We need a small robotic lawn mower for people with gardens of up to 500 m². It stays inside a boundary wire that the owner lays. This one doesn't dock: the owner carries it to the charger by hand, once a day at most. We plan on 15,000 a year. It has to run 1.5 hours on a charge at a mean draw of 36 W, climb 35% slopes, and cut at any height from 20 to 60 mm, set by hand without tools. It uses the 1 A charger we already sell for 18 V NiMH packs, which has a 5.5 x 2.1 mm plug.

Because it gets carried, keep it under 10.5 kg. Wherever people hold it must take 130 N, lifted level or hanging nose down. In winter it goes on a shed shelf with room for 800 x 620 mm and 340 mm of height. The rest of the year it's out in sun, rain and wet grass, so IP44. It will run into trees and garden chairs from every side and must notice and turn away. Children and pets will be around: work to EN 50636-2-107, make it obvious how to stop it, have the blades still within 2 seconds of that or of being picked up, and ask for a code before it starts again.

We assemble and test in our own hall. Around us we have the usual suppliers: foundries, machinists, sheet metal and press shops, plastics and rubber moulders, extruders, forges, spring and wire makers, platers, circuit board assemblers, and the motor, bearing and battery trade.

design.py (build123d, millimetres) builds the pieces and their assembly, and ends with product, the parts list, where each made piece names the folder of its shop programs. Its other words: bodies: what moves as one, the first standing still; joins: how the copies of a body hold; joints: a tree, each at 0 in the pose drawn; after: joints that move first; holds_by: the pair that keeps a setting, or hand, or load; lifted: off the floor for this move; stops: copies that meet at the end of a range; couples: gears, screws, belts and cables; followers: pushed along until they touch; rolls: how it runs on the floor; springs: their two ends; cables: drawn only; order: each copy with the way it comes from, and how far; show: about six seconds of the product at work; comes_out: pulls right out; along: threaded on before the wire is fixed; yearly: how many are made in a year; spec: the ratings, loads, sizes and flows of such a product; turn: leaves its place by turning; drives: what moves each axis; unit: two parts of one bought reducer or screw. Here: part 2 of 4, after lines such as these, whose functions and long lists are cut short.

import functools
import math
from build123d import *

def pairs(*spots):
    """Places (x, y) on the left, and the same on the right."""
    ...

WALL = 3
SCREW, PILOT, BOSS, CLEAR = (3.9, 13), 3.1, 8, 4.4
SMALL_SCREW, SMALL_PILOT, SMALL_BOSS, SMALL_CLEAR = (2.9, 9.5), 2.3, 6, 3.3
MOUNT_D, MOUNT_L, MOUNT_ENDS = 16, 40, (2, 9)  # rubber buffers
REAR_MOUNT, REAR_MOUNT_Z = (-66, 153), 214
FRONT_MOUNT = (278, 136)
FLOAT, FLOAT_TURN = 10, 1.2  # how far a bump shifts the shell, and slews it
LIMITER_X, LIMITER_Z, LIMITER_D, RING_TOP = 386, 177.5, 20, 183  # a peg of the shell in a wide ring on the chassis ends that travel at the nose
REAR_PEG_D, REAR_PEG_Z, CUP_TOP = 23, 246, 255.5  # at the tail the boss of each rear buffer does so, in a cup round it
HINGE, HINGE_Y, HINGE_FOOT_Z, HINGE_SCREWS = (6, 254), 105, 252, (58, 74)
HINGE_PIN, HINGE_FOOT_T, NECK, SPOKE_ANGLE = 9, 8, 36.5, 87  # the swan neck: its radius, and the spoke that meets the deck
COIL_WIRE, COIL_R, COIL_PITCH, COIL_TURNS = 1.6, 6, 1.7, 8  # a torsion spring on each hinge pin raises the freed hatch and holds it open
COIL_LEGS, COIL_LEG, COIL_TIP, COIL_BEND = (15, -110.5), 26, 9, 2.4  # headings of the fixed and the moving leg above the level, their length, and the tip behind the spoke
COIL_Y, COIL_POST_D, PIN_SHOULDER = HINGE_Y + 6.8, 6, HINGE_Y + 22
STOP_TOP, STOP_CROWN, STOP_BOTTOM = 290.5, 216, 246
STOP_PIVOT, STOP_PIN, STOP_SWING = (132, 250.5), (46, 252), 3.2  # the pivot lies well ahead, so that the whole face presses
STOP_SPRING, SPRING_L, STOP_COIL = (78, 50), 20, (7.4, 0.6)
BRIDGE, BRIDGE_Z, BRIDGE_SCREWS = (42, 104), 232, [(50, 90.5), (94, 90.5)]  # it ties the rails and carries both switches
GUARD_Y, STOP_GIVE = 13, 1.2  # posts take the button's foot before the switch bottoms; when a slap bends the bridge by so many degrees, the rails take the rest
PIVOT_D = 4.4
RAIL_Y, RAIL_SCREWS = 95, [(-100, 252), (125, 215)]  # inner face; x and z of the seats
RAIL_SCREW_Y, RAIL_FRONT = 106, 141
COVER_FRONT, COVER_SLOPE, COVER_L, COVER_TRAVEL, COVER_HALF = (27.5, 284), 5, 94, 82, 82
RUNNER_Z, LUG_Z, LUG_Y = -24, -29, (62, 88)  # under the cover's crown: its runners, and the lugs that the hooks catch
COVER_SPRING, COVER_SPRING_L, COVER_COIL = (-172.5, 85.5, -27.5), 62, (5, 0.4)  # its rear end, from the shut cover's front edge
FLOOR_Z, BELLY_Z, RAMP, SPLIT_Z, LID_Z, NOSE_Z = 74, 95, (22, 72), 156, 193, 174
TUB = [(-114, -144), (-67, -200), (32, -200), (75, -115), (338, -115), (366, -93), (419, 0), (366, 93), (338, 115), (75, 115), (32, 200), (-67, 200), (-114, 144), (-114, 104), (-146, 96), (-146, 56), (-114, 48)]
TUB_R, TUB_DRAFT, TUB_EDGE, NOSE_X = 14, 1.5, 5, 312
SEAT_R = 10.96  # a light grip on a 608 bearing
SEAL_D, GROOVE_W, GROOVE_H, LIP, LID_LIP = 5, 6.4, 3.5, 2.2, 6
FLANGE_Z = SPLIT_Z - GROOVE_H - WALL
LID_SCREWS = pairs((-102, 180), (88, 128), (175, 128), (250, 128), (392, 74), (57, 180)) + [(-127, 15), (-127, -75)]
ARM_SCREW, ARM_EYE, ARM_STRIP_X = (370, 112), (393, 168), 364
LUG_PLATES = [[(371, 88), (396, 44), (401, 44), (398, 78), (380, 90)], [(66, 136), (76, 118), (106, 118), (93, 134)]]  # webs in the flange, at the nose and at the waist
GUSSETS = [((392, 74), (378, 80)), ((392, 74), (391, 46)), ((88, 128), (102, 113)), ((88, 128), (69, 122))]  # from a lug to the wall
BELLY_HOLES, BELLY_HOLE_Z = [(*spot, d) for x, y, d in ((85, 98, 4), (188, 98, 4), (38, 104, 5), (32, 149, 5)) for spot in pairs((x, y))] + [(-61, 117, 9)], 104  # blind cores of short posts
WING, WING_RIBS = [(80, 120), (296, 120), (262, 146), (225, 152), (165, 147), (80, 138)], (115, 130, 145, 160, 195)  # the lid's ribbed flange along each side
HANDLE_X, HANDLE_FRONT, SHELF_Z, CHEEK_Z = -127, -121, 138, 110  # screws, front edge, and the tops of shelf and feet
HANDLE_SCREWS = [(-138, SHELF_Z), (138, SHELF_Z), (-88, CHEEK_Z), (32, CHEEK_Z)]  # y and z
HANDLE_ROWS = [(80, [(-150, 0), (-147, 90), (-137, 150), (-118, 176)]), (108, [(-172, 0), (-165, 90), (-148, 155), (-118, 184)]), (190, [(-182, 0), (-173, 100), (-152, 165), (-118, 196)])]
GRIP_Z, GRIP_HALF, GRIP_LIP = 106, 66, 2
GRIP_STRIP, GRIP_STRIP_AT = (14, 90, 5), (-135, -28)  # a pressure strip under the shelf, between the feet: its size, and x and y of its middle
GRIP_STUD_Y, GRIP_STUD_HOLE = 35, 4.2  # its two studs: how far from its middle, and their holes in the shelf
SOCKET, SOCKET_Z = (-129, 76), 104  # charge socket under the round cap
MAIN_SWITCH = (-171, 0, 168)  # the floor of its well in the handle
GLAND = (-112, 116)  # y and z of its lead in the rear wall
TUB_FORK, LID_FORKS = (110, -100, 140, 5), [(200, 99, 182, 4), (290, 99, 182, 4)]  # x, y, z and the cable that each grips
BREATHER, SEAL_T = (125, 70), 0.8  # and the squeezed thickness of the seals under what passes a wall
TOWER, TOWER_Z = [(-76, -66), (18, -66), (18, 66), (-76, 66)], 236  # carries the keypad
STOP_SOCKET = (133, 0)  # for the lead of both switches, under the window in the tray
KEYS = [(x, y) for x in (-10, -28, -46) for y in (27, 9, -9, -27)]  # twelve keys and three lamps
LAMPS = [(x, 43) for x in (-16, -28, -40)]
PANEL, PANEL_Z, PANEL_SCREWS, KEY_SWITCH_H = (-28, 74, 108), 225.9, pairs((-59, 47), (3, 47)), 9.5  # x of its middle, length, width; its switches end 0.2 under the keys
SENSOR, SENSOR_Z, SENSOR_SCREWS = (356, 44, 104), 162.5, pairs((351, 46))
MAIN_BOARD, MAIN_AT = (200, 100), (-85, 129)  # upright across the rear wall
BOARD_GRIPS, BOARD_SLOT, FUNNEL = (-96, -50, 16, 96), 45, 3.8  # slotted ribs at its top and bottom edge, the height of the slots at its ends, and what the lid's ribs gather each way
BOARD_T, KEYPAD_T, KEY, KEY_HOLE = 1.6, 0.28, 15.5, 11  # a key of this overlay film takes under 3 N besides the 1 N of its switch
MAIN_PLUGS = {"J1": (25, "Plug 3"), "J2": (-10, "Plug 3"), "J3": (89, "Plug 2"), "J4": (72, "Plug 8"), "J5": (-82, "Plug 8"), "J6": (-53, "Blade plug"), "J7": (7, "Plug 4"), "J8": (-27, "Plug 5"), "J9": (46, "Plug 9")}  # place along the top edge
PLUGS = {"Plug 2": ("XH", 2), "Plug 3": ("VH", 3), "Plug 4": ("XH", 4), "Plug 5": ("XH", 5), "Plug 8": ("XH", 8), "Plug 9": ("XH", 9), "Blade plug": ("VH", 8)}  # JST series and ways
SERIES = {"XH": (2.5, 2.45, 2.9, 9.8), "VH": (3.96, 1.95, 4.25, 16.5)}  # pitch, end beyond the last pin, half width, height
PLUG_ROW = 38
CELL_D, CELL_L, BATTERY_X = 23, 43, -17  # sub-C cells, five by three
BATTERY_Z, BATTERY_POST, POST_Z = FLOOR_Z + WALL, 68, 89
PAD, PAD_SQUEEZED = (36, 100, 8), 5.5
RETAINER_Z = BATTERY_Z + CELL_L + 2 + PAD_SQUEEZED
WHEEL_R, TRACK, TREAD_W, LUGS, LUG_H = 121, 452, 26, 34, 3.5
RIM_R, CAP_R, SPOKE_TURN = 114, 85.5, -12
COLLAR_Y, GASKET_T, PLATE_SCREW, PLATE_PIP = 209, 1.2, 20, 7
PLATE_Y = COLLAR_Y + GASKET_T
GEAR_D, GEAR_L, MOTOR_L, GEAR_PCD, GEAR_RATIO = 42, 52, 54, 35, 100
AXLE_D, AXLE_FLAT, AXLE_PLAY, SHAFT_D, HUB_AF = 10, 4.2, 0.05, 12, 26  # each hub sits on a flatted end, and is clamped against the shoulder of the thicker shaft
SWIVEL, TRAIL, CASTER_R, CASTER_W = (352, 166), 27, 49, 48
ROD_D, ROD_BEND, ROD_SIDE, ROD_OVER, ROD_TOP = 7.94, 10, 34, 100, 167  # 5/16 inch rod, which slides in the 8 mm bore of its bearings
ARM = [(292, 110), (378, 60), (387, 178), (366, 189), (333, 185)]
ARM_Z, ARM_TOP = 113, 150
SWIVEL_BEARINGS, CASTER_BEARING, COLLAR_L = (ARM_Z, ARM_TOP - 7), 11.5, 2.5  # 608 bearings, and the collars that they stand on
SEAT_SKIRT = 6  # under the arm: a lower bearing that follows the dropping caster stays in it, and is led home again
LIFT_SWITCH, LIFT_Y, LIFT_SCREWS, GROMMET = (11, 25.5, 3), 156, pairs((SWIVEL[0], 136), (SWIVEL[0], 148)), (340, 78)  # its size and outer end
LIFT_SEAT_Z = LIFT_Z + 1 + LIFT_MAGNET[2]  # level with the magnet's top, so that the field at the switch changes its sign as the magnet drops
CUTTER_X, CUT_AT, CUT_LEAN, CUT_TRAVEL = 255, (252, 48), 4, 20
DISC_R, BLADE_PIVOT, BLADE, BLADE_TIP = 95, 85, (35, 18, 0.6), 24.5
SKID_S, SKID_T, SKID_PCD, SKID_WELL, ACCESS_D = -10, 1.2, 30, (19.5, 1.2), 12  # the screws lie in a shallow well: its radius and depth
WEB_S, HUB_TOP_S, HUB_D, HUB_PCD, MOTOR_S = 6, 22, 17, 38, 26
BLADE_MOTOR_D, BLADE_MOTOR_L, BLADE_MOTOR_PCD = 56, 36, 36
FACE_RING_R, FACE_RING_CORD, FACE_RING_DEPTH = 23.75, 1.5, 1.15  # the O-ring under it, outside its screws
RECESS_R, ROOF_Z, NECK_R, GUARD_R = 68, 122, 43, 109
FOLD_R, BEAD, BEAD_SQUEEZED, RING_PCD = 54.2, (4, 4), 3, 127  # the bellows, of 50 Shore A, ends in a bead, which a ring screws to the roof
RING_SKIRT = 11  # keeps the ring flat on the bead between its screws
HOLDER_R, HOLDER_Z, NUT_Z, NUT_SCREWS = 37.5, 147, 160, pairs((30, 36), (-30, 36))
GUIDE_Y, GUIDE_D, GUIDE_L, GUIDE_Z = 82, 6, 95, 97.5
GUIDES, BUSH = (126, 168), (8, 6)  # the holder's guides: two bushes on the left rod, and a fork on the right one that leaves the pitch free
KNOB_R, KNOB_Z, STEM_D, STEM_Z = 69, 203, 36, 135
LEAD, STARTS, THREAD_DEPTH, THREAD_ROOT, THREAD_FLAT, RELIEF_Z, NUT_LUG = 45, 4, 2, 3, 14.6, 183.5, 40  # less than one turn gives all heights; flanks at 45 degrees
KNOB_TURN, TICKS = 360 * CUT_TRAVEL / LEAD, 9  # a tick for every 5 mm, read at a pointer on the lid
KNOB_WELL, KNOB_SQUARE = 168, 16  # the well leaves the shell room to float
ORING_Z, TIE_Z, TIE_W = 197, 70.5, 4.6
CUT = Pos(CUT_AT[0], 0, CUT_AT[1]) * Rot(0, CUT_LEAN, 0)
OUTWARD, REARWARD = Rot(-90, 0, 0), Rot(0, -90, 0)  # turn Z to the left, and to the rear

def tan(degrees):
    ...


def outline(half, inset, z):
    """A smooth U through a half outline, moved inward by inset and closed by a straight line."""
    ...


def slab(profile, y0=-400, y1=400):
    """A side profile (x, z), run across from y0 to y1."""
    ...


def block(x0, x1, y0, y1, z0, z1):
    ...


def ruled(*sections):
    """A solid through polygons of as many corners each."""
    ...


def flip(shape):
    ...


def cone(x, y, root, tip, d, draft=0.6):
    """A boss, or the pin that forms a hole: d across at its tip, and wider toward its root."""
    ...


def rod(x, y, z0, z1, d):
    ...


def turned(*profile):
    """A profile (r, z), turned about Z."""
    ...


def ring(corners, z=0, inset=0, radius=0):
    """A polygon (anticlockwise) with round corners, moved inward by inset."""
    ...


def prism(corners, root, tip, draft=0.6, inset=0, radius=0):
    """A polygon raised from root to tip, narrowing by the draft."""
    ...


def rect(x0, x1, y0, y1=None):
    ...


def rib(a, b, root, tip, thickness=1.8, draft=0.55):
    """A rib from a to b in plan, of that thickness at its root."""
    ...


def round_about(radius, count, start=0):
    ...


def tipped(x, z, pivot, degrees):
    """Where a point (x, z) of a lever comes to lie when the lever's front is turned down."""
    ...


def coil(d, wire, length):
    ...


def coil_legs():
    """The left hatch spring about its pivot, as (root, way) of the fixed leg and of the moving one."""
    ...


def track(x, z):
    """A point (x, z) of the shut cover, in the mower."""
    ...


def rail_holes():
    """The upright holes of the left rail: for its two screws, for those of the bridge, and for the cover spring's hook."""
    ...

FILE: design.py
def make_left_rail():
    """Carries the cover's track and spring, the stop button's pivot, the bridge, and the hatch's pivot and spring."""
    rear, top, bottom = -COVER_L - COVER_TRAVEL, RUNNER_Z + 2.8, RUNNER_Z - 0.3
    (x0, z0), (x1, z1), (px, pz), (eye_x, eye_y, eye_z) = *RAIL_SCREWS, STOP_PIVOT, COVER_SPRING
    side = [track(rear - 2.8, top + 2.6), track(rear - 2.8, eye_z - 1.5), (-60, 238), (40, 229), (x1 - 9, z1 - 3.4), (x1 + 9, z1 - 3.4), (RAIL_FRONT, z1 + 9), (RAIL_FRONT, pz), (px + 4, pz + 4), (104, 257), (40, 260), track(3, top + 2.6)]
    inner, outer = Plane.XZ.offset(-RAIL_Y), Plane.XZ.offset(-RAIL_Y - WALL)
    with BuildPart() as rail:
        with BuildSketch(inner):
            Polygon(*side, align=None)
        extrude(amount=-WALL)
        with BuildSketch(inner):
            Polygon(track(rear - 2.2, bottom - 2.2), track(2.7, bottom - 2.2), track(2.7, top + 2.2), track(rear - 2.2, top + 2.2), align=None)
            Polygon(track(rear, bottom), track(0.5, bottom), track(0.5, top), track(rear, top), align=None, mode=Mode.SUBTRACT)
        extrude(amount=6, taper=0.6)
        with BuildSketch(inner):  # the tab for the cover spring
            Polygon(track(eye_x - 5.4, eye_z - 1.2), track(eye_x + 0.1, eye_z - 1.2), track(eye_x + 0.1, eye_z + 1.2), track(eye_x - 5.4, eye_z + 1.2), align=None)
        extrude(amount=RAIL_Y - eye_y + 3, taper=0.55)
        with BuildSketch(inner):  # bosses for the bridge; a slapped button lands on them
            for x, _ in BRIDGE_SCREWS:
                Polygon((x - 3, BRIDGE_Z - 0.04), (x + 3, BRIDGE_Z - 0.04), *(tipped(x + u, STOP_BOTTOM, STOP_PIVOT, -STOP_SWING - STOP_GIVE) for u in (3, -3)), align=None)
        extrude(amount=RAIL_Y - BRIDGE_SCREWS[0][1] + 3, taper=0.55)
        with BuildSketch(inner), Locations(STOP_PIVOT, STOP_PIN):
            Circle(PIVOT_D / 2)
        extrude(amount=4.4)
        with BuildSketch(outer):  # seats for the shell's bosses; two cheeks on the front one place the rail
            with Locations((x0, z0 - 1.45), (x1, z1 - 1.45)):
                Rectangle(13, 3)
            with Locations(*((x1 + s * (BOSS / 2 + 1.25), z1 + 0.5) for s in (1, -1))):
                Rectangle(2.5, 4)
        extrude(amount=RAIL_Y + WALL - RAIL_SCREW_Y - 6, taper=0.55)
        pin = cone(0, 0, RAIL_Y + 1, PIN_SHOULDER, HINGE_PIN - 0.4, 0.55) + rod(0, 0, RAIL_Y + 1, HINGE_Y - 5.7, HINGE_PIN + 2) + turned((0, PIN_SHOULDER), (ROD_D / 2, PIN_SHOULDER), (ROD_D / 2, PIN_SHOULDER + 2.5), (ROD_D / 2 - 0.6, PIN_SHOULDER + 3.5), (0, PIN_SHOULDER + 3.5))
        (root, way), _ = coil_legs()
        post = root + way * (COIL_LEG - 3) + way.rotate(Axis.Y, 90) * (COIL_WIRE + COIL_POST_D) / 2
        pins = [pin - cone(0, 0, PIN_SHOULDER + 4, RAIL_Y + WALL, 3.6), cone(post.X, -post.Z, RAIL_Y + 1, PIN_SHOULDER + 3, COIL_POST_D - 0.1) - cone(post.X, -post.Z, PIN_SHOULDER + 4, RAIL_Y + WALL + 12, 2.4)]
        add([Pos(HINGE[0], 0, HINGE[1]) * OUTWARD * p for p in pins])
        add(rail_holes(), mode=Mode.SUBTRACT)
    return rail.part


def make_right_rail():
    with BuildPart() as rail:
        add(make_left_rail())
        mirror(about=Plane.XZ, mode=Mode.REPLACE)
    return rail.part


def make_stop_spring():
    return coil(*STOP_COIL, SPRING_L)


def make_cover_spring():
    return coil(*COVER_COIL, COVER_SPRING_L)


@functools.cache
def tub(inset):
    """The lower chassis as a solid, with every face moved inward by inset."""
    body = prism(TUB, SPLIT_Z + bool(inset), FLOOR_Z - 2, TUB_DRAFT, inset - bool(inset) * tan(TUB_DRAFT), TUB_R)
    body -= slab([(-200, 40), (460, 40), (460, BELLY_Z + inset), (RAMP[1] - 0.2 * inset, BELLY_Z + inset), (RAMP[0] - 0.2 * inset, FLOOR_Z + inset), (-200, FLOOR_Z + inset)])
    for radius, faces in ((12, 2), (TUB_EDGE - inset, 1)):  # the ends of the ramp, then the edge all round the floor
        floor = [e for f in body.faces() if f.normal_at().Z < -0.5 for e in f.edges()]
        body = body.fillet(radius, list({e for e in floor if floor.count(e) == faces}))
    step = slab([(-200, 40), (-111 + inset, 40), (-113.5 + inset, SOCKET_Z + inset), (-200, SOCKET_Z + inset)], 30, 125)
    return body - step - cone(CUTTER_X, 0, BELLY_Z - 10, ROOF_Z + inset, 2 * (RECESS_R + inset), 2)


def rim(inset, z0, z1, draft=0.6):
    return prism(TUB, z0, z1, draft, inset, TUB_R)


def plate_screws():
    return [(u * PLATE_SCREW, v * PLATE_SCREW) for u in (1, -1) for v in (1, -1)]


def axle(side):
    """Z along the wheel's axis, outward, from the middle of the mower."""
    return Pos(0, 0, WHEEL_R) * Rot(0, 0, 90 - 90 * side) * OUTWARD


def arm_pocket(inset):
    return prism(ARM, SPLIT_Z + 1, ARM_Z + inset, 1, inset, 12)


def under_flange(more=0):
    return rim(-GROOVE_W - LIP - 0.9 - more, ARM_Z - 1, SPLIT_Z + 2)


def gland_hole():
    return Pos(TUB[0][0], *GLAND) * REARWARD * rod(0, 0, -6, 200, 12.3)


def cable_fork(x, y, z, d, root):
    """A rib from the floor or the roof, with a slot that grips a cable."""
    way = math.copysign(1, z - root)
    return rib((x, 0.9 * y), (x, 1.14 * y), root, z + 7 * way, 2.8) - prism(rect(x - 3, x + 3, y - d / 2, y + d / 2), z + 8 * way, z - (d / 2 + 0.5) * way, 1)


def board_slot(half, z0, z1, gather):
    """A slot for the main board's edge, that ends at z0 and opens as a funnel at z1."""
    x, throat = MAIN_AT[0] + BOARD_T / 2, z1 - math.copysign(gather, z1 - z0)
    sides = [(BOARD_T / 2 + 0.1, z0), (BOARD_T / 2 + 0.1 + abs(throat - z0) * tan(0.55), throat), (BOARD_T / 2 + gather, z1)]
    return ruled(*[[(x + u * w, v * (half + abs(z - z0) * tan(0.55)), z) for u, v in ((-1, -1), (1, -1), (1, 1), (-1, 1))] for w, z in sides])


def ring_screws():
    return [(CUTTER_X + x, y) for x, y in round_about(RING_PCD / 2, 4, 45)]


def make_lower_chassis():
    edge = -GROOVE_W - LIP
    with BuildPart() as chassis:
        add(tub(0))
        add(rim(edge, SPLIT_Z, FLANGE_Z))
        # caster arms: open ribbed trays, with a slot under the flange
        x, y = SWIVEL
        ribs = [rib(SWIVEL, end, ARM_Z, ARM_TOP - 6, 2.4) for end in ((320, 162), (352, 110), (385, 172), (352, 186), (383, 137))]
        inside = arm_pocket(WALL).cut(*ribs, cone(x, y, ARM_Z, ARM_TOP, 27), under_flange())
        arm = prism(ARM, SPLIT_Z, ARM_Z, 1, 0, 12) - inside - (under_flange() & prism(ARM, ARM_Z - 1, FLANGE_Z, 0.6, WALL + 0.2, 12))
        eye = cone(*ARM_EYE, SPLIT_Z, SPLIT_Z - 6, 9) + rib((384.6, 160), ARM_EYE, SPLIT_Z, SPLIT_Z - 5.8, 3) - cone(*ARM_EYE, SPLIT_Z - 7, SPLIT_Z + 1, 4)
        strip = prism(ARM, ARM_Z + 1, ARM_Z - 0.8, 1, 1.2, 12) & block(ARM_STRIP_X, 400, 0, 200, 0, 200) - under_flange(0.5)
        arm = arm.fuse(cone(*ARM_SCREW, ARM_Z, SPLIT_Z, BOSS + 0.5), cone(x, y, ARM_Z + 1, ARM_Z - SEAT_SKIRT, 26.4), eye, strip)
        arm = [arm, *(prism(plate, SPLIT_Z, SPLIT_Z - WALL) for plate in LUG_PLATES), *(rib(a, b, SPLIT_Z - 1, SPLIT_Z - 12, 2) for a, b in GUSSETS)]
        add(arm + [flip(a) for a in arm])
        # lugs for the lid and the front mounts, and buttressed posts for the handle
        for x, y in LID_SCREWS + pairs(FRONT_MOUNT):
            root, wall = (ring(TUB, 0, inset, TUB_R).closest_points(Vertex(x, y, 0))[0] for inset in (-GROOVE_W, WALL / 2))
            if (x, y) in pairs(FRONT_MOUNT):
                add([cone(x, y, SPLIT_Z, SPLIT_Z - 4, MOUNT_D + 2), rib((root.X, root.Y), (x, y), SPLIT_Z, SPLIT_Z - 4, MOUNT_D + 1)])
            else:
                add([cone(x, y, SPLIT_Z, SPLIT_Z - 14, BOSS), rib((wall.X, wall.Y), (x, y), SPLIT_Z, SPLIT_Z - 13.5, 2.6)])
        for y, z in HANDLE_SCREWS:
            add([cone(HANDLE_X, y, SPLIT_Z, z, BOSS), rib((TUB[0][0] + 2.5, y * 0.985), (HANDLE_X, y), SPLIT_Z, z + 0.2, 3.2)])
        add(rim(-GROOVE_W, SPLIT_Z + 1, SPLIT_Z - GROOVE_H, 0) - rim(0, SPLIT_Z + 2, FLANGE_Z, 0), mode=Mode.SUBTRACT)
        # collars for the wheel motors
        add([axle(s) * cone(u, v, 190, COLLAR_Y, d) for s in (1, -1) for u, v, d in [(0, 0, GEAR_D + 9.4), *((u, v, BOSS + 0.6) for u, v in plate_screws())]])
        # guard round the disc, collar for the socket's cap
        add(Pos(CUTTER_X, 0) * turned((GUARD_R - 1.3, BELLY_Z + 1), (GUARD_R - 1.1, BELLY_Z - 9), (GUARD_R + 1.1, BELLY_Z - 9), (GUARD_R + 1.3, BELLY_Z + 1)))
        add(Pos(*SOCKET) * turned((10.3, SOCKET_Z + 1), (10.5, SOCKET_Z - 7), (13, SOCKET_Z - 7), (13.1, SOCKET_Z + 1)))
        # the hollow, less what stands in it
        posts = [cone(CUTTER_X, y, BELLY_Z, GUIDES[0] - CUT_TRAVEL, 11.5) for _, y in pairs((0, GUIDE_Y))] + [cone(BATTERY_X, y, FLOOR_Z, POST_Z, BOSS) for _, y in pairs((0, BATTERY_POST))]
        fence = prism(rect(BATTERY_X - 1.5 * CELL_D - 2.6, BATTERY_X + 1.5 * CELL_D + 2.6, 2.5 * CELL_D + 2.6), FLOOR_Z, BATTERY_Z + 14, radius=13.5) - prism(rect(BATTERY_X - 1.5 * CELL_D - 0.4, BATTERY_X + 1.5 * CELL_D + 0.4, 2.5 * CELL_D + 0.4), BATTERY_Z + 15, FLOOR_Z - 1, radius=11.5)
        x, half, low = MAIN_AT[0] + BOARD_T / 2, MAIN_BOARD[0] / 2, MAIN_AT[1] - MAIN_BOARD[1] / 2
        slot = prism(rect(x - 4, x + 4, half - 3, half + 3.4), FLOOR_Z, low + BOARD_SLOT) - board_slot(half + 0.2, low, low + BOARD_SLOT + 0.1, 1.4)
        stiffeners = [rib((u, -114), (u, 114), BELLY_Z, BELLY_Z + 10, 2) for u in (85, 150)]
        stiffeners += [rib((x - 6, y), (x + 6, y), FLOOR_Z, low + 4, 2) - board_slot(half, low, low + 4.1, 2) for y in BOARD_GRIPS[1:-1]] + [cable_fork(*TUB_FORK, BELLY_Z)]
        posts += [cone(x, y, FLOOR_Z, BELLY_HOLE_Z + 2.5, d + 4.4) for x, y, d in BELLY_HOLES] + [cone(x, y, ROOF_Z, ROOF_Z + 11, SMALL_BOSS) for x, y in ring_screws()]
        add(tub(WALL).cut(*posts, fence, slot, flip(slot), *stiffeners), mode=Mode.SUBTRACT)
        # holes
        add([axle(s) * cone(0, 0, COLLAR_Y + 1, 190, GEAR_D + 2) for s in (1, -1)], mode=Mode.SUBTRACT)
        add([axle(s) * rod(u, v, COLLAR_Y - 9.6, COLLAR_Y + 1, PILOT) for s in (1, -1) for u, v in plate_screws()], mode=Mode.SUBTRACT)
        add([cone(CUTTER_X, 0, ROOF_Z + WALL + 1, ROOF_Z - 1, 2 * NECK_R), *(rod(x, y, ROOF_Z - 1, ROOF_Z + 9, SMALL_PILOT) for x, y in ring_screws()), rod(*SOCKET, SOCKET_Z - 1, SOCKET_Z + WALL + 1, 8.2), gland_hole()], mode=Mode.SUBTRACT)
        add([rod(x, y, SPLIT_Z - 11.5, SPLIT_Z + 1, PILOT) for x, y in LID_SCREWS + pairs(ARM_SCREW)], mode=Mode.SUBTRACT)
        add([cone(HANDLE_X, y, z - 0.1, z + 13, PILOT - 0.1) for y, z in HANDLE_SCREWS] + [cone(HANDLE_X, y, SPLIT_Z + 1, z + 15.5, 4) for y, z in HANDLE_SCREWS], mode=Mode.SUBTRACT)
        add([rod(x, y, SPLIT_Z - 5, SPLIT_Z + 1, 5.5) for x, y in pairs(FRONT_MOUNT)], mode=Mode.SUBTRACT)
        add([rod(CUTTER_X, y, GUIDE_Z, HOLDER_Z, GUIDE_D - 0.08) for _, y in pairs((0, GUIDE_Y))] + [cone(BATTERY_X, y, POST_Z + 1, BATTERY_Z, PILOT - 0.15) for _, y in pairs((0, BATTERY_POST))], mode=Mode.SUBTRACT)
        add([cone(x, y, ARM_Z - 2, SPLIT_Z - 14, 4) for x, y in pairs(ARM_SCREW)], mode=Mode.SUBTRACT)
        add([cone(x, y, FLOOR_Z - 1, BELLY_HOLE_Z, d) for x, y, d in BELLY_HOLES], mode=Mode.SUBTRACT)
        (low, high), mouth = SWIVEL_BEARINGS, ARM_Z - SEAT_SKIRT
        add([Pos(x, y) * turned((0, mouth), (11.6, mouth), (SEAT_R + 0.15, mouth + 0.6), (SEAT_R, low), (SEAT_R, low + 7), (9.5, low + 7), (9.3, 131), (9.5, high), (SEAT_R, high), (SEAT_R, high + 6.4), (11.6, high + 7), (0, high + 7)) for x, y in pairs(SWIVEL)], mode=Mode.SUBTRACT)
    return chassis.part


def lid(inset):
    """The upper chassis as a solid, with every face moved inward by inset."""
    below = (LID_LIP + 1) * bool(inset)
    body = rim(WALL + 0.3 + inset - below * tan(4), SPLIT_Z - below + 1e-9, LID_Z - inset, 4)
    body -= slab([(NOSE_X - 0.6 * inset, LID_Z - inset), (NOSE_X + 10 - 0.6 * inset, NOSE_Z - inset), (460, NOSE_Z - inset), (460, 220), (NOSE_X - 0.6 * inset, 220)])
    return body.fuse(prism(TOWER, LID_Z - 6, TOWER_Z - inset, 3, inset, 12), *(cone(x, y, LID_Z - 6, REAR_MOUNT_Z - inset, 24 - 2 * inset, 8) for x, y in pairs(REAR_MOUNT)))


def limiter(x, y, floor, top, peg, drain):
    """A ring that a peg of the shell meets after its travel, with a slit toward drain."""
    bore = peg + 2 * FLOAT + 0.1
    hollow = cone(x, y, top + 1, floor - 2, bore - 2 * (top - floor + 2) * tan(0.6))
    return cone(x, y, floor - 1, top, bore + 4.6) - hollow - rib((x, y), (x + drain[0], y + drain[1]), top + 1, floor - 2, 8)


def make_upper_chassis():
    edge, roof = -GROOVE_W - LIP, LID_Z - WALL
    with BuildPart() as upper:
        add(lid(0))
        add(rim(edge, SPLIT_Z, SPLIT_Z + WALL))
        add(Solid.make_loft([ring(TUB, SPLIT_Z + z, WALL + inset, TUB_R) for z, inset in ((1, 0.3), (-3, 0.35), (-LID_LIP, 1.7))], True))  # the lip that leads it in, before rods and board meet it
        for x, y in LID_SCREWS + pairs(ARM_SCREW):
            root = ring(TUB, 0, -GROOVE_W, TUB_R).closest_points(Vertex(x, y, 0))[0]
            add([rod(x, y, SPLIT_Z, SPLIT_Z + WALL, 10), rib((root.X, root.Y), (x, y), SPLIT_Z, SPLIT_Z + WALL, 9.6)])
        wing = prism(WING, SPLIT_Z, SPLIT_Z + WALL, radius=1).fuse(*(rib((x, 125), (x, 139), SPLIT_Z + 1, SPLIT_Z - 5) for x in WING_RIBS)) - cone(*FRONT_MOUNT, SPLIT_Z + 4, SPLIT_Z - 1, MOUNT_D + 6)
        x, half = SWIVEL[0], LIFT_SWITCH[0] / 2 + 0.2
        ear = [prism([(x - half - 3, 112), (x + half + 3, 101), (x + half + 3, LIFT_Y + 0.5), (x - half - 3, LIFT_Y + 0.5)], SPLIT_Z, SPLIT_Z + WALL)]  # for the lift switch, between two ribs
        ear += [rib((x + s * (half + 0.9), 97), (x + s * (half + 0.9), LIFT_Y - 12), SPLIT_Z + 1, LIFT_SEAT_Z + 2) for s in (1, -1)]
        add([wing, flip(wing), *ear, *map(flip, ear), *(cone(x, y, SPLIT_Z + 1, LIFT_SEAT_Z, SMALL_BOSS) for x, y in LIFT_SCREWS)])
        add(cone(CUTTER_X, 0, roof, KNOB_Z, STEM_D + 6))
        add([rib((CUTTER_X, 0), (CUTTER_X + u, v), LID_Z - 1, KNOB_Z - 1.5, 2.2) for u, v in pairs((0, 106), (52, 0), (52, 52), (-95, 0), (-75, 75))])  # they bear the height screw's thrust
        add([cone(CUTTER_X, y, LID_Z - 1, LID_Z + WALL, 11) for _, y in pairs((0, GUIDE_Y))])
        x = CUTTER_X - KNOB_R - 2
        add(prism([(x - 9, -1.9), (x, -0.7), (x, 0.7), (x - 9, 1.9)], LID_Z - 1, KNOB_Z + 6))  # the pointer for the cutting height
        add(limiter(LIMITER_X, 0, NOSE_Z, RING_TOP, LIMITER_D + 0.2, (-20, 20)))
        add([limiter(x, y, LID_Z, CUP_TOP, REAR_PEG_D + 0.6, (-25, -math.copysign(25, y))) for x, y in pairs(REAR_MOUNT)])
        hanging = [cone(CUTTER_X, y, LID_Z, GUIDES[1] + CUT_TRAVEL, 12) for _, y in pairs((0, GUIDE_Y))] + [cable_fork(*fork, LID_Z) for fork in LID_FORKS]
        hanging += [cone(x, y, TOWER_Z, PANEL_Z + BOARD_T, SMALL_BOSS) for x, y in PANEL_SCREWS] + [cone(x, y, NOSE_Z, SENSOR_Z, SMALL_BOSS) for x, y in SENSOR_SCREWS]
        hanging += [cone(x, y, REAR_MOUNT_Z, REAR_MOUNT_Z - 11.5, 11) for x, y in pairs(REAR_MOUNT)]
        x, top = MAIN_AT[0] + BOARD_T / 2, MAIN_AT[1] + MAIN_BOARD[1] / 2
        hanging += [rib((x - 6.5, y), (x + 6.5, y), LID_Z, top - 6, 2) - board_slot(MAIN_BOARD[0] / 2, top + 0.2, top - 6.1, FUNNEL) for y in BOARD_GRIPS]
        hanging += [rib((u, -112), (u, 112), LID_Z, roof - 7, 1.8) for u in (100, 160)]
        add(lid(WALL).cut(*hanging), mode=Mode.SUBTRACT)
        add([rod(x, y, SPLIT_Z - 1, SPLIT_Z + WALL + 1, CLEAR) for x, y in LID_SCREWS + pairs(ARM_SCREW)], mode=Mode.SUBTRACT)
        add([rod(x, y, PANEL_Z, PANEL_Z + 8.6, SMALL_PILOT) for x, y in PANEL_SCREWS] + [rod(x, y, SENSOR_Z - 1, SENSOR_Z + 9, SMALL_PILOT) for x, y in SENSOR_SCREWS], mode=Mode.SUBTRACT)
        add([rod(x, y, REAR_MOUNT_Z - 9, REAR_MOUNT_Z + 1, 6) for x, y in pairs(REAR_MOUNT)], mode=Mode.SUBTRACT)
        add([rod(x, y, TOWER_Z - WALL - 1, TOWER_Z + 1, d) for spots, d in ((KEYS, KEY_HOLE), (LAMPS, 4)) for x, y in spots], mode=Mode.SUBTRACT)
        add([rod(*STOP_SOCKET, roof - 1, LID_Z + 1, 8.2), rod(*BREATHER, roof - 1, LID_Z + 1, 12.2), *(rod(x, y, NOSE_Z - WALL - 1, NOSE_Z + 1, 8) for x, y in pairs(GROMMET))], mode=Mode.SUBTRACT)
        add([cone(x, y, LIFT_SEAT_Z + 1, SPLIT_Z - 1, SMALL_PILOT - 0.1) for x, y in LIFT_SCREWS], mode=Mode.SUBTRACT)
        # the sockets of the guide rods and the bore for the O-ring have their lead-in below, where these enter
        r, mouth = GUIDE_D / 2 + 0.08, GUIDES[1] + CUT_TRAVEL
        add([Pos(CUTTER_X, y) * turned((0, mouth - 1), (r + 2, mouth - 1), (r, mouth + 1.5), (r, LID_Z), (0, LID_Z)) for _, y in pairs((0, GUIDE_Y))], mode=Mode.SUBTRACT)
        r = STEM_D / 2 + 0.15
        add(Pos(CUTTER_X, 0) * turned((0, roof - 1), (r + 4 * tan(20), roof - 1), (r, roof + 3), (r, KNOB_Z + 1), (0, KNOB_Z + 1)), mode=Mode.SUBTRACT)
    return upper.part


def apron(inset):
    reach = lambda half: half + [(-90, half[-1][1] + 12)]
    beyond = (-bool(inset), 0, bool(inset))
    return Solid.make_loft([outline(reach(half), -inset, z + more) for (z, half), more in zip(HANDLE_ROWS, beyond)], True)


def tongue(y0, y1, z0, z1):
    """A plate that runs forward from the apron, of this section at the screws."""
    grown = lambda x: (HANDLE_X - x) * tan(0.55)
    return ruled(*[[(x, y0 - grown(x), z0 - grown(x)), (x, y1 + grown(x), z0 - grown(x)), (x, y1 + grown(x), z1 + grown(x)), (x, y0 - grown(x), z1 + grown(x))] for x in (-200, HANDLE_FRONT + 1)])


def switch_well(inset):
    return Pos(MAIN_SWITCH) * REARWARD * prism(rect(-17, 17, 14), 14, -inset, 8, -inset, 5)


def handle_holes(bottom=None):
    return [rod(HANDLE_X, y, z - WALL - 1 if bottom is None else bottom, z + 0.1, CLEAR) for y, z in HANDLE_SCREWS]

def make_handle():
    """The rear apron. The fingers go in from below, behind its lip; the mower hangs from the two cheeks beside them."""
    low = [(y, math.copysign(7.5, y)) for y, z in HANDLE_SCREWS if z == CHEEK_Z]
    with BuildPart() as handle:
        add(apron(0))
        add(apron(-GRIP_LIP) & ruled(*[[(x, -GRIP_HALF + g, GRIP_Z - 1), (x, GRIP_HALF - g, GRIP_Z - 1), (x, GRIP_HALF - g, GRIP_Z + 12 - g), (x, -GRIP_HALF + g, GRIP_Z + 12 - g)] for x, g in ((-160, 0), (-180, 4))]))
        notches = [prism([(x, y - half), (-100, y - half - 1), (-100, y + half + 1), (x, y + half)], 120, 150, 0) for x, y, half in [(-149.5, SOCKET[1], 31.5), (-152, GLAND[0], 4), (GRIP_STRIP_AT[0] - 4.5, GRIP_STRIP_AT[1], 2.5), *((HANDLE_X - 5.5, y, 5.2) for y, _ in low)]]
        shelf = tongue(-250, 250, SHELF_Z - WALL, SHELF_Z).cut(*notches)
        cheeks = [tongue(y + out - 1.1, y + out + 1.1, CHEEK_Z - 2, SHELF_Z - 1) for y, out in low] + [tongue(y - 9, y + 9, CHEEK_Z - WALL, CHEEK_Z) for y, _ in low]
        add(apron(WALL).cut(shelf, *cheeks, switch_well(WALL)), mode=Mode.SUBTRACT)
        add(block(HANDLE_FRONT, 0, -250, 250, 0, 250), mode=Mode.SUBTRACT)
        add(ruled(*[[(x, -GRIP_HALF - 30, GRIP_Z - 30), (x, GRIP_HALF + 30, GRIP_Z - 30), (x, GRIP_HALF + 2, GRIP_Z), (x, -GRIP_HALF - 2, GRIP_Z)] for x in (-200, -100)]), mode=Mode.SUBTRACT)
        add([switch_well(0), Pos(MAIN_SWITCH) * REARWARD * block(-9.6, 9.6, -6.45, 6.45, -5, 1), *handle_holes()], mode=Mode.SUBTRACT)
        add([rod(GRIP_STRIP_AT[0], GRIP_STRIP_AT[1] + s * GRIP_STUD_Y, SHELF_Z - WALL - 1, SHELF_Z + 1, GRIP_STUD_HOLE) for s in (1, -1)], mode=Mode.SUBTRACT)
    return handle.part


def make_socket_cap():
    with BuildPart() as cap:
        with BuildSketch(Plane.XZ):
            Polygon((0, -9.5), (14, -9.5), (15.5, -8), (15.5, -0.5), (13.3, -0.5), (12.75, -1.5), (12.65, -7), (0, -7), align=None)
        revolve()
    return cap.part


def key_forms(inset):
    return [prism(rect(x - KEY / 2, x + KEY / 2, y - KEY / 2, y + KEY / 2), KEYPAD_T - inset, KEYPAD_T - inset + 1.2, 45, 0.4 * inset, 3.5) for x, y in KEYS]


def make_keypad():
    """A polyester membrane with embossed keys."""
    x, length, width = PANEL
    with BuildPart() as keypad:
        with BuildSketch(), Locations((x, 0)):
            Rectangle(length + 2, width + 4)
        extrude(amount=KEYPAD_T)
        add(key_forms(0))
        add(key_forms(KEYPAD_T), mode=Mode.SUBTRACT)
    return keypad.part


def make_battery_retainer():
    """A ribbed bridge on two hollow legs, with a screw at the bottom of each."""
    foot, legs = POST_Z - RETAINER_Z, pairs((0, BATTERY_POST))
    with BuildPart() as retainer:
        with BuildSketch():
            RectangleRounded(40, 2 * BATTERY_POST + 20, 8)
        extrude(amount=WALL)
        add([rib((x, -BATTERY_POST), (x, BATTERY_POST), 1, 10) for x in (-14, 14)] + [rib((-14, y), (14, y), 1, 10) for y in (-55, -20, 20, 55)])
        add([cone(x, y, 1, foot, 13, 1) for x, y in legs])
        add([cone(x, y, WALL + 1, foot + WALL, 9, 1) + rod(x, y, foot - 1, 0, CLEAR) for x, y in legs], mode=Mode.SUBTRACT)
    return retainer.part


def make_battery_pad():
    """Foam, which the retainer squeezes by 30%."""
    with BuildPart() as pad:
        with BuildSketch():
            RectangleRounded(*PAD[:2], 4)
        extrude(amount=PAD[2])
    return pad.part


# ---- Drive wheels: z runs outward from the middle of the tread
def plate_plan(hole):
    with BuildSketch() as plan:
        RectangleRounded(2 * PLATE_SCREW + 13, 2 * PLATE_SCREW + 13, 6.5)
        with Locations(*plate_screws()):
            Circle(hole / 2, mode=Mode.SUBTRACT)
    return plan.sketch


def make_motor_gasket():
    with BuildPart() as gasket:
        with BuildSketch():
            add(plate_plan(PLATE_PIP + 0.4))
            Circle(GEAR_D / 2 + 0.5, mode=Mode.SUBTRACT)
        extrude(amount=1.5)
    return gasket.part


def make_motor_plate():
    with BuildPart() as plate:
        extrude(plate_plan(CLEAR), amount=WALL)
        add([tube(CLEAR, PLATE_PIP, -GASKET_T, 0).moved(Pos(u, v)) for u, v in plate_screws()])  # pips that leave the gasket squeezed by 20%
        add(cone(0, 0, 1, 9.5, 24.6))
        add(turned((0, -1), (11.05, -1), (11.05, 1.5), (7, 1.5), (7, 4), (9.5, 4), (9.5, 9), (10, 9.5), (0, 9.5)), mode=Mode.SUBTRACT)  # pilot, and the seat of a 12 x 19 x 5 seal
        with PolarLocations(GEAR_PCD / 2, 4):
            Hole(4.5 / 2)
    return plate.part


def flatted(d, flat, z0, z1):
    return rod(0, 0, z0, z1, d) - block(flat, d, -d, d, z0 - 1, z1 + 1)


def hub_bore(z0, z1):
    return flatted(AXLE_D + AXLE_PLAY, AXLE_FLAT + AXLE_PLAY / 2, z0, z1)


def make_wheel_hub():
    with BuildPart() as hub:
        with BuildSketch():
            RegularPolygon(HUB_AF / 2, 6, major_radius=False)
            fillet(vertices(), 2)
        extrude(amount=10)
        add(rod(0, 0, 5, 22, 15))
        add(hub_bore(-1, 23), mode=Mode.SUBTRACT)
    return hub.part


def make_drive_wheel():
    half = TREAD_W / 2
    with BuildPart() as wheel:
        with BuildSketch(Plane.XZ):
            Polygon((7.6, 10), (CAP_R + 3.3, 10), (CAP_R + 3.4, 16.2), (RIM_R - 2.8, 10.4), (RIM_R - 2.5, -half), (RIM_R + 0.3, -half), (RIM_R, half), (CAP_R + 0.6, 19.8), (CAP_R + 0.4, 13), (7.6, 13), align=None)
        revolve()
        add(cone(0, 0, 11, 1, HUB_AF + 8))
        add([rib((0.13 * x, 0.13 * y), (x, y), 11, 3, 2) for x, y in round_about(CAP_R + 2, 10, 18)] + [cone(0, 0, 11, 3, 2 * CAP_R + 6) - cone(0, 0, 2, 12, 2 * CAP_R + 2)])
        with BuildSketch():
            RegularPolygon(HUB_AF / 2 + 0.1, 6, major_radius=False)
            fillet(vertices(), 2)
        extrude(amount=10, mode=Mode.SUBTRACT)
        Hole(7.6)
    return wheel.part


def make_tyre():
    """Moulded over the rim, with two staggered rows of lugs."""
    half, base = TREAD_W / 2, WHEEL_R - LUG_H
    with BuildPart() as tyre:
        with BuildSketch(Plane.XZ):
            Polygon((RIM_R + 0.3, -half), (base - 0.2, -half), (base, 0), (base - 0.2, half - 1), (RIM_R + 0.3 / TREAD_W, half - 1), align=None)
        revolve()
        lug = prism([(base - 2, -4.5), (WHEEL_R - 0.05, -2.6), (WHEEL_R - 0.05, 2.6), (base - 2, 4.5)], 0, half - 1.2, 1)
        add([Rot(0, 0, 360 * k / LUGS - 90) * (lug if row else Rot(180, 0, 180 / LUGS) * lug) for k in range(LUGS) for row in (0, 1)])
    return tyre.part


def cap_dome(inset):
    return Pos(0, 0, 28.3 - 520) * Solid.make_sphere(520 - inset, angle1=70) & cone(0, 0, 13 - bool(inset), 30, 2 * (CAP_R - inset) - 0.9, 1.5)


def make_wheel_cap():
    """A shallow dome with five pockets between broad spokes, and a short groove at the end of each spoke."""
    corners = [(48, -9), (56, -20), (71, -30.5), (75.5, -16), (77.2, 0), (75.5, 16), (71, 30.5), (56, 20), (48, 9)]
    pockets = lambda inset: [Rot(0, 0, 72 * k + 126) * prism(corners, 28.5, 18 - inset, 22, -1.6 - 1.5 * inset) for k in range(5)]
    with BuildPart() as cap:
        add(cap_dome(0))
        add(cap_dome(2.4).cut(*pockets(2.4), cone(0, 0, 30, 19.6, 27, 25), cone(0, 0, 21, 13, 19.6), rod(0, 0, 10, 14, 15.3)), mode=Mode.SUBTRACT)
        groove = ruled(*[[(r, 0, z), (r, 5, z + 2), (r, -5, z + 2)] for r, z in ((65, 24.4), (69, 22.6), (CAP_R + 2, 19.9))])
        add(pockets(0) + [Rot(0, 0, 72 * k + 90) * groove for k in range(5)], mode=Mode.SUBTRACT)
        add([cone(0, 0, 30, 22, 23, 25), rod(0, 0, 10, 23, 15.3)], mode=Mode.SUBTRACT)
    return cap.part


# ---- Casters: drawn about the swivel's axis, from the ground
def caster_path():
    return [(-TRAIL, CASTER_W / 2, CASTER_R), (-TRAIL, -ROD_SIDE, CASTER_R), (0, -ROD_SIDE, ROD_OVER), (0, 0, ROD_OVER), (0, 0, ROD_TOP)]


def make_caster_rod():
    with BuildPart() as caster:
        with BuildLine() as path:
            FilletPolyline(*caster_path(), radius=ROD_BEND)
        with BuildSketch(Plane(caster_path()[0], z_dir=(0, 1, 0))):
            Circle(ROD_D / 2)
        sweep(path=path.line)
        chamfer(caster.faces().filter_by(GeomType.PLANE).edges(), 0.5)
    return caster.part


def make_bearing_spacer():
    with BuildPart() as spacer:
        with BuildSketch():
            Circle(5)
            Circle(4.2, mode=Mode.SUBTRACT)
        extrude(amount=2 * CASTER_BEARING)
    return spacer.part


def make_caster_collar():
    """Welded to the rod; the mower's weight, or a side load, bears on it through a bearing's inner ring."""
    with BuildPart() as collar:
        with BuildSketch():
            Circle(6)
            Circle(4, mode=Mode.SUBTRACT)
        extrude(amount=COLLAR_L)
    return collar.part


def make_caster_half():
    """Two alike are welded face to face; a pin of each enters the other."""
    half, r = CASTER_W / 2, CASTER_R
    with BuildPart() as wheel:
        with BuildSketch(Plane.XZ):
            with BuildLine():
                ThreePointArc((r, 0), (r - 0.7, 10), (r - 2.4, half - 4))
                ThreePointArc((r - 2.4, half - 4), (r - 4.2, half - 1.1), (r - 7.4, half))
                Polyline((r - 7.4, half), (20, half - 1), (14, CASTER_BEARING + 7), (11.5, CASTER_BEARING + 7), (SEAT_R + 0.06, CASTER_BEARING + 6.5), (SEAT_R, CASTER_BEARING), (9.5, CASTER_BEARING), (9.3, 0), (12.4, 0), (13.3, CASTER_BEARING - 2), (13.5, CASTER_BEARING + 4.3), (20.8, half - 3.5), (r - 7.4, half - 2.5), (r - 4.8, half - 4.6))
                ThreePointArc((r - 4.8, half - 4.6), (r - 3.2, 10), (r - 2.5, 0))
                Line((r - 2.5, 0), (r, 0))
            make_face()
        revolve()
        add([cone(0, 30, half - 2, 0, 4), cone(0, 30, 1, -3, 2.9), cone(0, -30, half - 2, 0, 6.4)])
        add(cone(0, -30, -1, half - 4, 2.7, 0.5), mode=Mode.SUBTRACT)
    return wheel.part


# ---- Cutting unit
def leaning(shape):
    """From the frame of the blade shaft to that of the upright holder."""
    return Pos(-CUTTER_X, 0, 0) * CUT * shape


def holder_cup(inset):
    return cone(0, 0, HOLDER_Z + WALL + bool(inset), 55, 2 * (HOLDER_R - inset) - 2) - leaning(block(-60, 60, -60, 60, -30, MOTOR_S if inset else MOTOR_S - 10))


def fork_slot():
    return block(-GUIDE_D / 2 - 0.1, GUIDE_D / 2 + 0.1, -200, -GUIDE_Y + GUIDE_D / 2 + 1, GUIDES[0] - 1, GUIDES[1] + 1)


def make_motor_holder():
    plan = [(-38, -42), (-7, -GUIDE_Y - 8), (7, -GUIDE_Y - 8), (38, -42), (38, 42), (7, GUIDE_Y + 8), (-7, GUIDE_Y + 8), (-38, 42)]
    with BuildPart() as holder:
        add(holder_cup(0))
        add([prism(plan, HOLDER_Z, HOLDER_Z + WALL, radius=6), cone(0, 0, HOLDER_Z, HOLDER_Z + WALL, 2 * HOLDER_R + 8)])
        add([cone(x, y, HOLDER_Z + 1, NUT_Z, BOSS) for x, y in NUT_SCREWS])
        add([guide for z in GUIDES for guide in (cone(0, GUIDE_Y, HOLDER_Z, z, 12.4), prism(rect(-6, 6, -GUIDE_Y - 6, -GUIDE_Y + 6.5), HOLDER_Z, z))])
        add([rib((x, y), (x / 8, math.copysign(GUIDE_Y - 4, y)), HOLDER_Z + 1, NUT_Z - 0.5, 2.4) for x, y in NUT_SCREWS])
        add([rib((0, s * (HOLDER_R - 1)), (0, s * (GUIDE_Y - 4)), HOLDER_Z + 1, NUT_Z - 2, 2) for s in (1, -1)])
        add(holder_cup(WALL), mode=Mode.SUBTRACT)
        add(cone(0, 0, 55, 80, 2 * HOLDER_R - 7.4) & leaning(block(-60, 60, -60, 60, 0, MOTOR_S - WALL)), mode=Mode.SUBTRACT)  # leaves a skirt: the labyrinth
        groove = [(FACE_RING_R + s * w, MOTOR_S + z) for s, w, z in ((-1, 1.2, 0.5), (-1, 1, -FACE_RING_DEPTH), (1, 1, -FACE_RING_DEPTH), (1, 1.2, 0.5))]
        add(leaning(turned(*groove)), mode=Mode.SUBTRACT)
        centre = leaning(Pos(0, 0, MOTOR_S - WALL / 2))
        add([rod(*tuple((centre * Pos(x, y)).position)[:2], 60, 90, d) for x, y, d in [(0, 0, 22.4), *((x, y, 4.6) for x, y in round_about(BLADE_MOTOR_PCD / 2, 4, 45))]], mode=Mode.SUBTRACT)
        add([cone(x, y, NUT_Z, HOLDER_Z + 1.5, PILOT - 0.1) for x, y in NUT_SCREWS] + [fork_slot()], mode=Mode.SUBTRACT)
        (low, high), seat, length = GUIDES, BUSH[0] / 2 - 0.04, BUSH[1]
        bore = [(seat + 0.4, low), (seat, low + 0.6), (seat, low + length), (3.4, low + length), (3.25, HOLDER_Z), (3.4, high - length), (seat, high - length), (seat, high - 0.6), (seat + 0.4, high)]
        add(Pos(0, GUIDE_Y) * turned((0, low), *bore, (0, high)), mode=Mode.SUBTRACT)
    return holder.part


def thread(inner, play, z, turns):
    """The screw's groove from radius inner outward, thinner by play, swept up a right-hand helix from +X at height z."""
    outer = STEM_D / 2 + 0.5
    half = lambda r: (THREAD_ROOT - play) / 2 + r - (STEM_D / 2 - THREAD_DEPTH)
    section = Face(Wire.make_polygon([(inner, 0, z - half(inner)), (outer, 0, z - half(outer)), (outer, 0, z + half(outer)), (inner, 0, z + half(inner))]))
    return Solid.sweep(section, Wire([Edge.make_helix(LEAD, LEAD * turns, STEM_D / 2, (0, 0, z))]), is_frenet=True)


def nut_lugs():
    lug = thread(STEM_D / 2 - THREAD_DEPTH + 0.3, 0.5, NUT_Z - LEAD * NUT_LUG / 720, NUT_LUG / 360)
    return [Rot(0, 0, 360 * k / STARTS - NUT_LUG / 2) * lug for k in range(STARTS)]


def make_height_nut():
    with BuildPart() as nut:
        with BuildSketch(Plane.XY.offset(NUT_Z)):
            RectangleRounded(72, 84, 6)
            with Locations(*NUT_SCREWS):
                Circle(CLEAR / 2, mode=Mode.SUBTRACT)
        extrude(amount=WALL)
        add([cone(0, 0, NUT_Z + 1, NUT_Z + s * 6.5, STEM_D + 5.6) for s in (1, -1)])
        add([cone(0, 0, NUT_Z + s * 7, NUT_Z, STEM_D + 0.5) for s in (1, -1)], mode=Mode.SUBTRACT)
        add(nut_lugs())
    return nut.part


def knob_square():
    """The square by which the knob drives the screw."""
    return rect(-KNOB_SQUARE / 2, KNOB_SQUARE / 2, KNOB_SQUARE / 2)


def make_height_screw():
    r, collar = STEM_D / 2, LID_Z - WALL - 0.3
    relief, top = r - THREAD_DEPTH - 0.4, collar - 2.3
    with BuildPart() as screw:
        with BuildSketch(Plane.XZ):
            Polygon((0, STEM_Z), (r - 0.8, STEM_Z), (r, STEM_Z + 0.8), (r, RELIEF_Z - 1), (relief, RELIEF_Z), (relief, collar - 1), (0, collar - 1), align=None)
        revolve()
        add([Rot(0, 0, turn) * thread(r - THREAD_DEPTH, 0, NUT_Z + k * LEAD / STARTS, 0.5) for turn in (0, 180) for k in range(-4, 3)], mode=Mode.SUBTRACT)
        add(prism([(-THREAD_FLAT, 0), (0.3 - THREAD_FLAT, -20), (THREAD_FLAT - 0.3, -20), (THREAD_FLAT, 0), (THREAD_FLAT - 0.3, 20), (0.3 - THREAD_FLAT, 20)], STEM_Z - 1, collar, 0), mode=Mode.INTERSECT)  # flats where the slides part, so that the thread draws
        with BuildSketch(Plane.XZ):
            Polygon((0, collar - 2.3), (r + 3, collar - 2.1), (r + 3, collar - 0.1), (r, collar), (r, ORING_Z - 1.7), (r - 1.9, ORING_Z - 1.7), (r - 1.9, ORING_Z + 1.7), (r, ORING_Z + 1.7), (r, KNOB_Z - 1), (r - 1, KNOB_Z), (0, KNOB_Z), align=None)
        revolve()
        add(cone(0, 0, KNOB_Z + 1, collar, STEM_D - 7.4), mode=Mode.SUBTRACT)
        add(prism(knob_square(), collar - 1, KNOB_Z + 2.9, inset=(collar - 1 - KNOB_Z) * tan(0.6)))
        hollow = cone(0, 0, STEM_Z - 1, top, 2 * relief - 4.8, 0.55) & prism(rect(2 - THREAD_FLAT, THREAD_FLAT - 2, 20), STEM_Z - 1, top, 0.55)
        hollow = hollow + prism(knob_square(), top - 1, KNOB_Z + 0.5, 0.6, 2) - cone(0, 0, KNOB_Z + 1, KNOB_Z - 11, 7.2, 1.4)
        add([hollow, cone(0, 0, KNOB_Z + 4, KNOB_Z - 8.5, PILOT - 0.1)], mode=Mode.SUBTRACT)
    return screw.part


def make_height_knob():
    grips = lambda inset: [prism(rect(-9, 9, y0, y1), KNOB_Z + 1 - inset, KNOB_Z + 15 - inset, 6, inset, 6) for y0, y1 in ((18, 60), (-60, -18))]
    with BuildPart() as knob:
        with BuildSketch(Plane.XZ):
            Polygon((0, KNOB_Z), (KNOB_R, KNOB_Z), (KNOB_R - 0.2, KNOB_Z + 6), (KNOB_R - 2.6, KNOB_Z + 6), (KNOB_R - 3, KNOB_Z + WALL), (0, KNOB_Z + WALL), align=None)
        revolve()
        add(grips(0) + [prism(knob_square(), KNOB_Z + 1, KNOB_Z + 2 * WALL, 2, -WALL, 0.5)])
        add(grips(2.6) + [prism(knob_square(), KNOB_Z - 1, KNOB_Z + WALL, inset=-0.12), rod(0, 0, KNOB_Z, KNOB_Z + 9, CLEAR)], mode=Mode.SUBTRACT)
        ticks = [Rot(0, 0, KNOB_TURN * (2 * k / (TICKS - 1) - 1)) * block(4 - KNOB_R, (8 if k % 2 else 11) - KNOB_R, -0.6, 0.6, KNOB_Z + WALL - 0.5, KNOB_Z + WALL + 1) for k in range(TICKS)]
        add(ticks, mode=Mode.SUBTRACT)
    return knob.part


def bellows_line():
    """The inside of the bellows, from the cuff on the holder up to the bead under the roof."""
    cuff, inner = HOLDER_R - 0.85, HOLDER_R + 3.5
    return [(cuff - 0.2, 69), (cuff - 0.1, 78), *((r, z + up) for r, z in ((FOLD_R, 86), (inner, 94.5), (FOLD_R, 103), (inner, 111)) for up in (0, 1.5)), (FOLD_R, ROOF_Z - BEAD[1]), (FOLD_R, ROOF_Z)]


def make_bellows():
    inside = bellows_line()
    with BuildPart() as bellows:
        with BuildSketch(Plane.XZ):
            Polygon(*[(r + 1.4, z + lift) for (r, z), lift in zip(inside, (0, -0.9, *2 * (-0.9, 0.9, 0.6, -0.6), -0.9, 0))], *inside[::-1], align=None)
            with Locations((inside[0][0] + 1.8, TIE_Z - 0.8), (inside[0][0] + 1.8, TIE_Z + TIE_W + 0.8)):  # ribs that keep the tie on the cuff
                Rectangle(2, 1.4)
            with Locations((FOLD_R + 1 + BEAD[0] / 2, ROOF_Z - BEAD[1] / 2)):
                Rectangle(BEAD[0] + 0.8, BEAD[1])
        revolve()
    return bellows.part


def make_bellows_ring():
    """It passes over the folds, and its screws are driven straight up beside them."""
    inner, outer, rim_r, low = FOLD_R + 2.4, RECESS_R - 0.6, FOLD_R + BEAD[0] + 2, -2 * BEAD_SQUEEZED
    foot = low - RING_SKIRT
    with BuildPart() as clamp:
        with BuildSketch(Plane.XZ):
            Polygon((inner, low), (outer - 2.3, low), (outer - 2.15, foot), (outer - 0.15, foot), (outer, low), (outer, -BEAD_SQUEEZED), (rim_r + 2, -BEAD_SQUEEZED), (rim_r + 2, 0), (rim_r, 0), (rim_r, -BEAD_SQUEEZED), (inner, -BEAD_SQUEEZED), align=None)
        revolve()
        add([boss for x, y in round_about(RING_PCD / 2, 4, 45) for boss in (rod(x, y, low + 1, 0, 6.4), cone(x, y, low + 1, foot, 6.4))])
        add([cone(x, y, foot - 1, 1, SMALL_CLEAR) for x, y in round_about(RING_PCD / 2, 4, 45)], mode=Mode.SUBTRACT)
    return clamp.part


def make_disc_hub():
    with BuildPart() as hub:
        low, r, flange = SKID_S + SKID_T + 7, HUB_D / 2, HUB_PCD / 2 + 5
        with BuildSketch(Plane.XZ):
            Polygon((0, low), (6.2, low), (r, low + 1), (r, WEB_S + WALL), (flange, WEB_S + WALL), (flange, WEB_S + WALL + 5), (r, WEB_S + WALL + 5), (r, HUB_TOP_S), (0, HUB_TOP_S), align=None)
        revolve()
        add(hub_bore(-5, 25), mode=Mode.SUBTRACT)
        with PolarLocations(HUB_PCD / 2, 3, 60):
            Hole(2)
    return hub.part


def make_blade_disc():
    top = WEB_S + WALL
    with BuildPart() as disc:
        with BuildSketch(Plane.XZ):
            Polygon((HUB_D / 2 + 0.1, WEB_S), (26, WEB_S), (31, 1), (DISC_R, 1), (DISC_R - 0.1, 7), (DISC_R - 2.2, 7), (DISC_R - 2.4, 3.6), (32.3, 3.6), (29.2, 6.8), (29, 19), (27.2, 19), (27, top), (HUB_D / 2 + 0.1, top), align=None)
        revolve()
        add([rib((0.32 * x, 0.32 * y), (x, y), 2, 7) for x, y in round_about(DISC_R - 1.5, 6, 30)] + [cone(x, y, 2, 9.5, 10) for x, y in round_about(BLADE_PIVOT, 3)])
        add([rod(x, y, 0, 10, 5) for x, y in round_about(BLADE_PIVOT, 3)] + [rod(x, y, 0, 10, 4.4) for x, y in round_about(HUB_PCD / 2, 3, 60)], mode=Mode.SUBTRACT)
    return disc.part


def make_blade():
    length, width, t = BLADE
    with BuildPart() as blade:
        with BuildSketch():
            with Locations((BLADE_TIP - length / 2, 0)):
                Rectangle(length, width)
            Circle(2.9, mode=Mode.SUBTRACT)
        extrude(amount=t)
        add([ruled(*[[(x, s * width / 2, 0), (x, s * (width / 2 - 1 / tan(20)), 1), (x, s * width / 2, 1)] for x in (-20, 30)]) for s in (1, -1)], mode=Mode.SUBTRACT)  # ground edges
    return blade.part


def make_blade_screw():
    """M4, with a relief and a shoulder that the blade swings on; z = 0 is the shoulder's face."""
    with BuildPart() as screw:
        with BuildSketch(Plane.XZ):
            Polygon((0, -6), (1.6, -6), (2, -5.6), (2, -1), (1.55, -1), (1.55, 0), (2.75, 0), (2.75, 1.6), (4.5, 1.6), (4.5, 3.4), (3.9, 4), (0, 4), align=None)
        revolve()
        with BuildSketch(Plane.XY.offset(4)):
            RegularPolygon(1.5, 6, major_radius=False)
        extrude(amount=-2, mode=Mode.SUBTRACT)
    return screw.part


def make_skid_housing():
    with BuildPart() as housing:
        add([cone(0, 0, 0, 9.5, 27), *(cone(x, y, 0, 9.5, 6.8) for x, y in round_about(SKID_PCD / 2, 4, 45))])
        add([turned((0, 0), (11.5, 0), (SEAT_R, 0.5), (SEAT_R, 7), (9.3, 7), (9.3, 10), (0, 10)), *(cone(x, y, -0.1, 9.6, SMALL_PILOT - 0.1) for x, y in round_about(SKID_PCD / 2, 4, 45))], mode=Mode.SUBTRACT)
    return housing.part


def skid_line(t):
    """The skid plate's lower face (t = 0) or upper face: a small dome, the well of the screws, then flat."""
    k, j, (r, depth) = t * tan(22.5), t * tan(10), SKID_WELL
    return [(0, t - 4.5), (5.6 - k, t - 4.5), (10.1 - k, t), (r + j, t), (r + depth / tan(20) + j, t - depth)]


def skid_sheet(radius):
    with BuildPart() as sheet:
        with BuildSketch(Plane.XZ) as section:
            Polygon(*skid_line(0), (radius, -SKID_WELL[1]), (radius, SKID_T - SKID_WELL[1]), *skid_line(SKID_T)[::-1], align=None)
            for corner, bend in zip(skid_line(0)[1:] + skid_line(SKID_T)[1:], (3.7, 2.5, 2.5, 3.7, 2.5, 3.7, 3.7, 2.5)):
                fillet(section.vertices().sort_by_distance(corner)[0], bend)
        revolve()
    return sheet.part


def make_skid_plate():
    with BuildPart() as skid:
        add(skid_sheet(DISC_R))
        with PolarLocations(SKID_PCD / 2, 4, 45):
            Hole(SMALL_CLEAR / 2)
        with Locations((BLADE_PIVOT, 0)):
            Hole(ACCESS_D / 2)
    return skid.part


# ---- Circuit boards, bare
def bare_board(length, width, holes, d=3.2):
    with BuildPart() as board:
        with BuildSketch():
            RectangleRounded(length, width, 2)
            with Locations(*holes):
                Circle(d / 2, mode=Mode.SUBTRACT)
        extrude(amount=BOARD_T)
    return board.part


def make_main_board():
    heavy = [(u, PLUGS[name][1]) for u, name in MAIN_PLUGS.values() if PLUGS[name][0] == "VH"]
    return bare_board(*MAIN_BOARD, [(u + (k - (ways - 1) / 2) * SERIES["VH"][0], PLUG_ROW) for u, ways in heavy for k in range(ways)], 1.7)


def make_panel_board():
    return bare_board(*PANEL[1:], [(x - PANEL[0], y) for x, y in PANEL_SCREWS])


def make_sensor_board():
    return bare_board(*SENSOR[1:], [(x - SENSOR[0], y) for x, y in SENSOR_SCREWS])


# ---- Bought parts
def bought(*solids, less=()):
    with BuildPart() as part:
        add(list(solids))
        if less:
            add(list(less), mode=Mode.SUBTRACT)
    return part.part


def tube(bore, d, z0, z1):
    return turned((bore / 2, z0), (d / 2, z0), (d / 2, z1), (bore / 2, z1))


def tapping_screw(d, length):
    r, h = 0.95 * d, 0.83 * d
    cross = [block(-u, u, -v, v, 0.4 * h, h + 1) for u, v in ((0.45 * d, 0.1 * d), (0.1 * d, 0.45 * d))]
    return bought(turned((0, -length), (0.1 * d, -length), (d / 2, 0.8 * d - length), (d / 2, 0), (r, 0), (r, 0.58 * h), (0.66 * r, h), (0, h)), less=cross)


def button_screw(d, length):
    r, h = {4: 3.8, 5: 4.75, 6: 5.25}[d], 0.55 * d
    socket = prism(round_about({4: 2.5, 5: 3, 6: 4}[d] / math.sqrt(3), 6), 0.35 * h, h + 1, 0)
    return bought(turned((0, -length), (0.4 * d, -length), (d / 2, 0.12 * d - length), (d / 2, 0), (r, 0), (r, 0.15 * h), (0.9 * r, 0.4 * h), (0.5 * r, h), (0, h)), less=[socket])


def make_mount_stud():
    """The buffer's steel foot, with an M5 stud; its rubber shears between this and its nut."""
    return bought(rod(0, 0, -7, 1, 5), rod(0, 0, 0, MOUNT_ENDS[0], MOUNT_D))


def make_mount_rubber():
    return bought(rod(0, 0, MOUNT_ENDS[0], MOUNT_L - MOUNT_ENDS[1], MOUNT_D))


def make_mount_nut():
    return bought(rod(0, 0, MOUNT_L - MOUNT_ENDS[1], MOUNT_L, MOUNT_D), less=[rod(0, 0, MOUNT_L - 8, MOUNT_L + 1, 5)])


def make_chassis_seal():
    path = ring(TUB, SPLIT_Z - GROOVE_H + SEAL_D / 2, -GROOVE_W / 2, TUB_R)
    return bought(Solid.sweep(Face(Wire.make_circle(SEAL_D / 2, Plane(path @ 0, z_dir=path % 0))), path))


def make_gearbox_case():
    """z = 0 is the face that bears on the motor plate."""
    r = GEAR_D / 2
    return bought(turned((6.5, 1.5), (11, 1.5), (11, 0), (r, 0), (r, -GEAR_L), (r - 4, -GEAR_L), (r - 4, -17), (12, -17), (12, -1), (6.5, -1)), less=[rod(x, y, -8, 1, 4) for x, y in round_about(GEAR_PCD / 2, 4)])


def make_gearbox_output():
    """The planet carriers with the output shaft, stepped and flatted for the hub and tapped M6."""
    seat = TRACK / 2 - PLATE_Y
    carriers = [rod(0, 0, z - 3, z, 32) for z in (-18, -29, -40)] + [rod(x, y, -GEAR_L + 1, -19, 11) for x, y in round_about(10.6, 3)]
    return bought(rod(0, 0, -41, seat, SHAFT_D), flatted(AXLE_D, AXLE_FLAT, seat - 1, seat + 21.5), *carriers, less=[rod(0, 0, seat + 7, seat + 22, 6)])
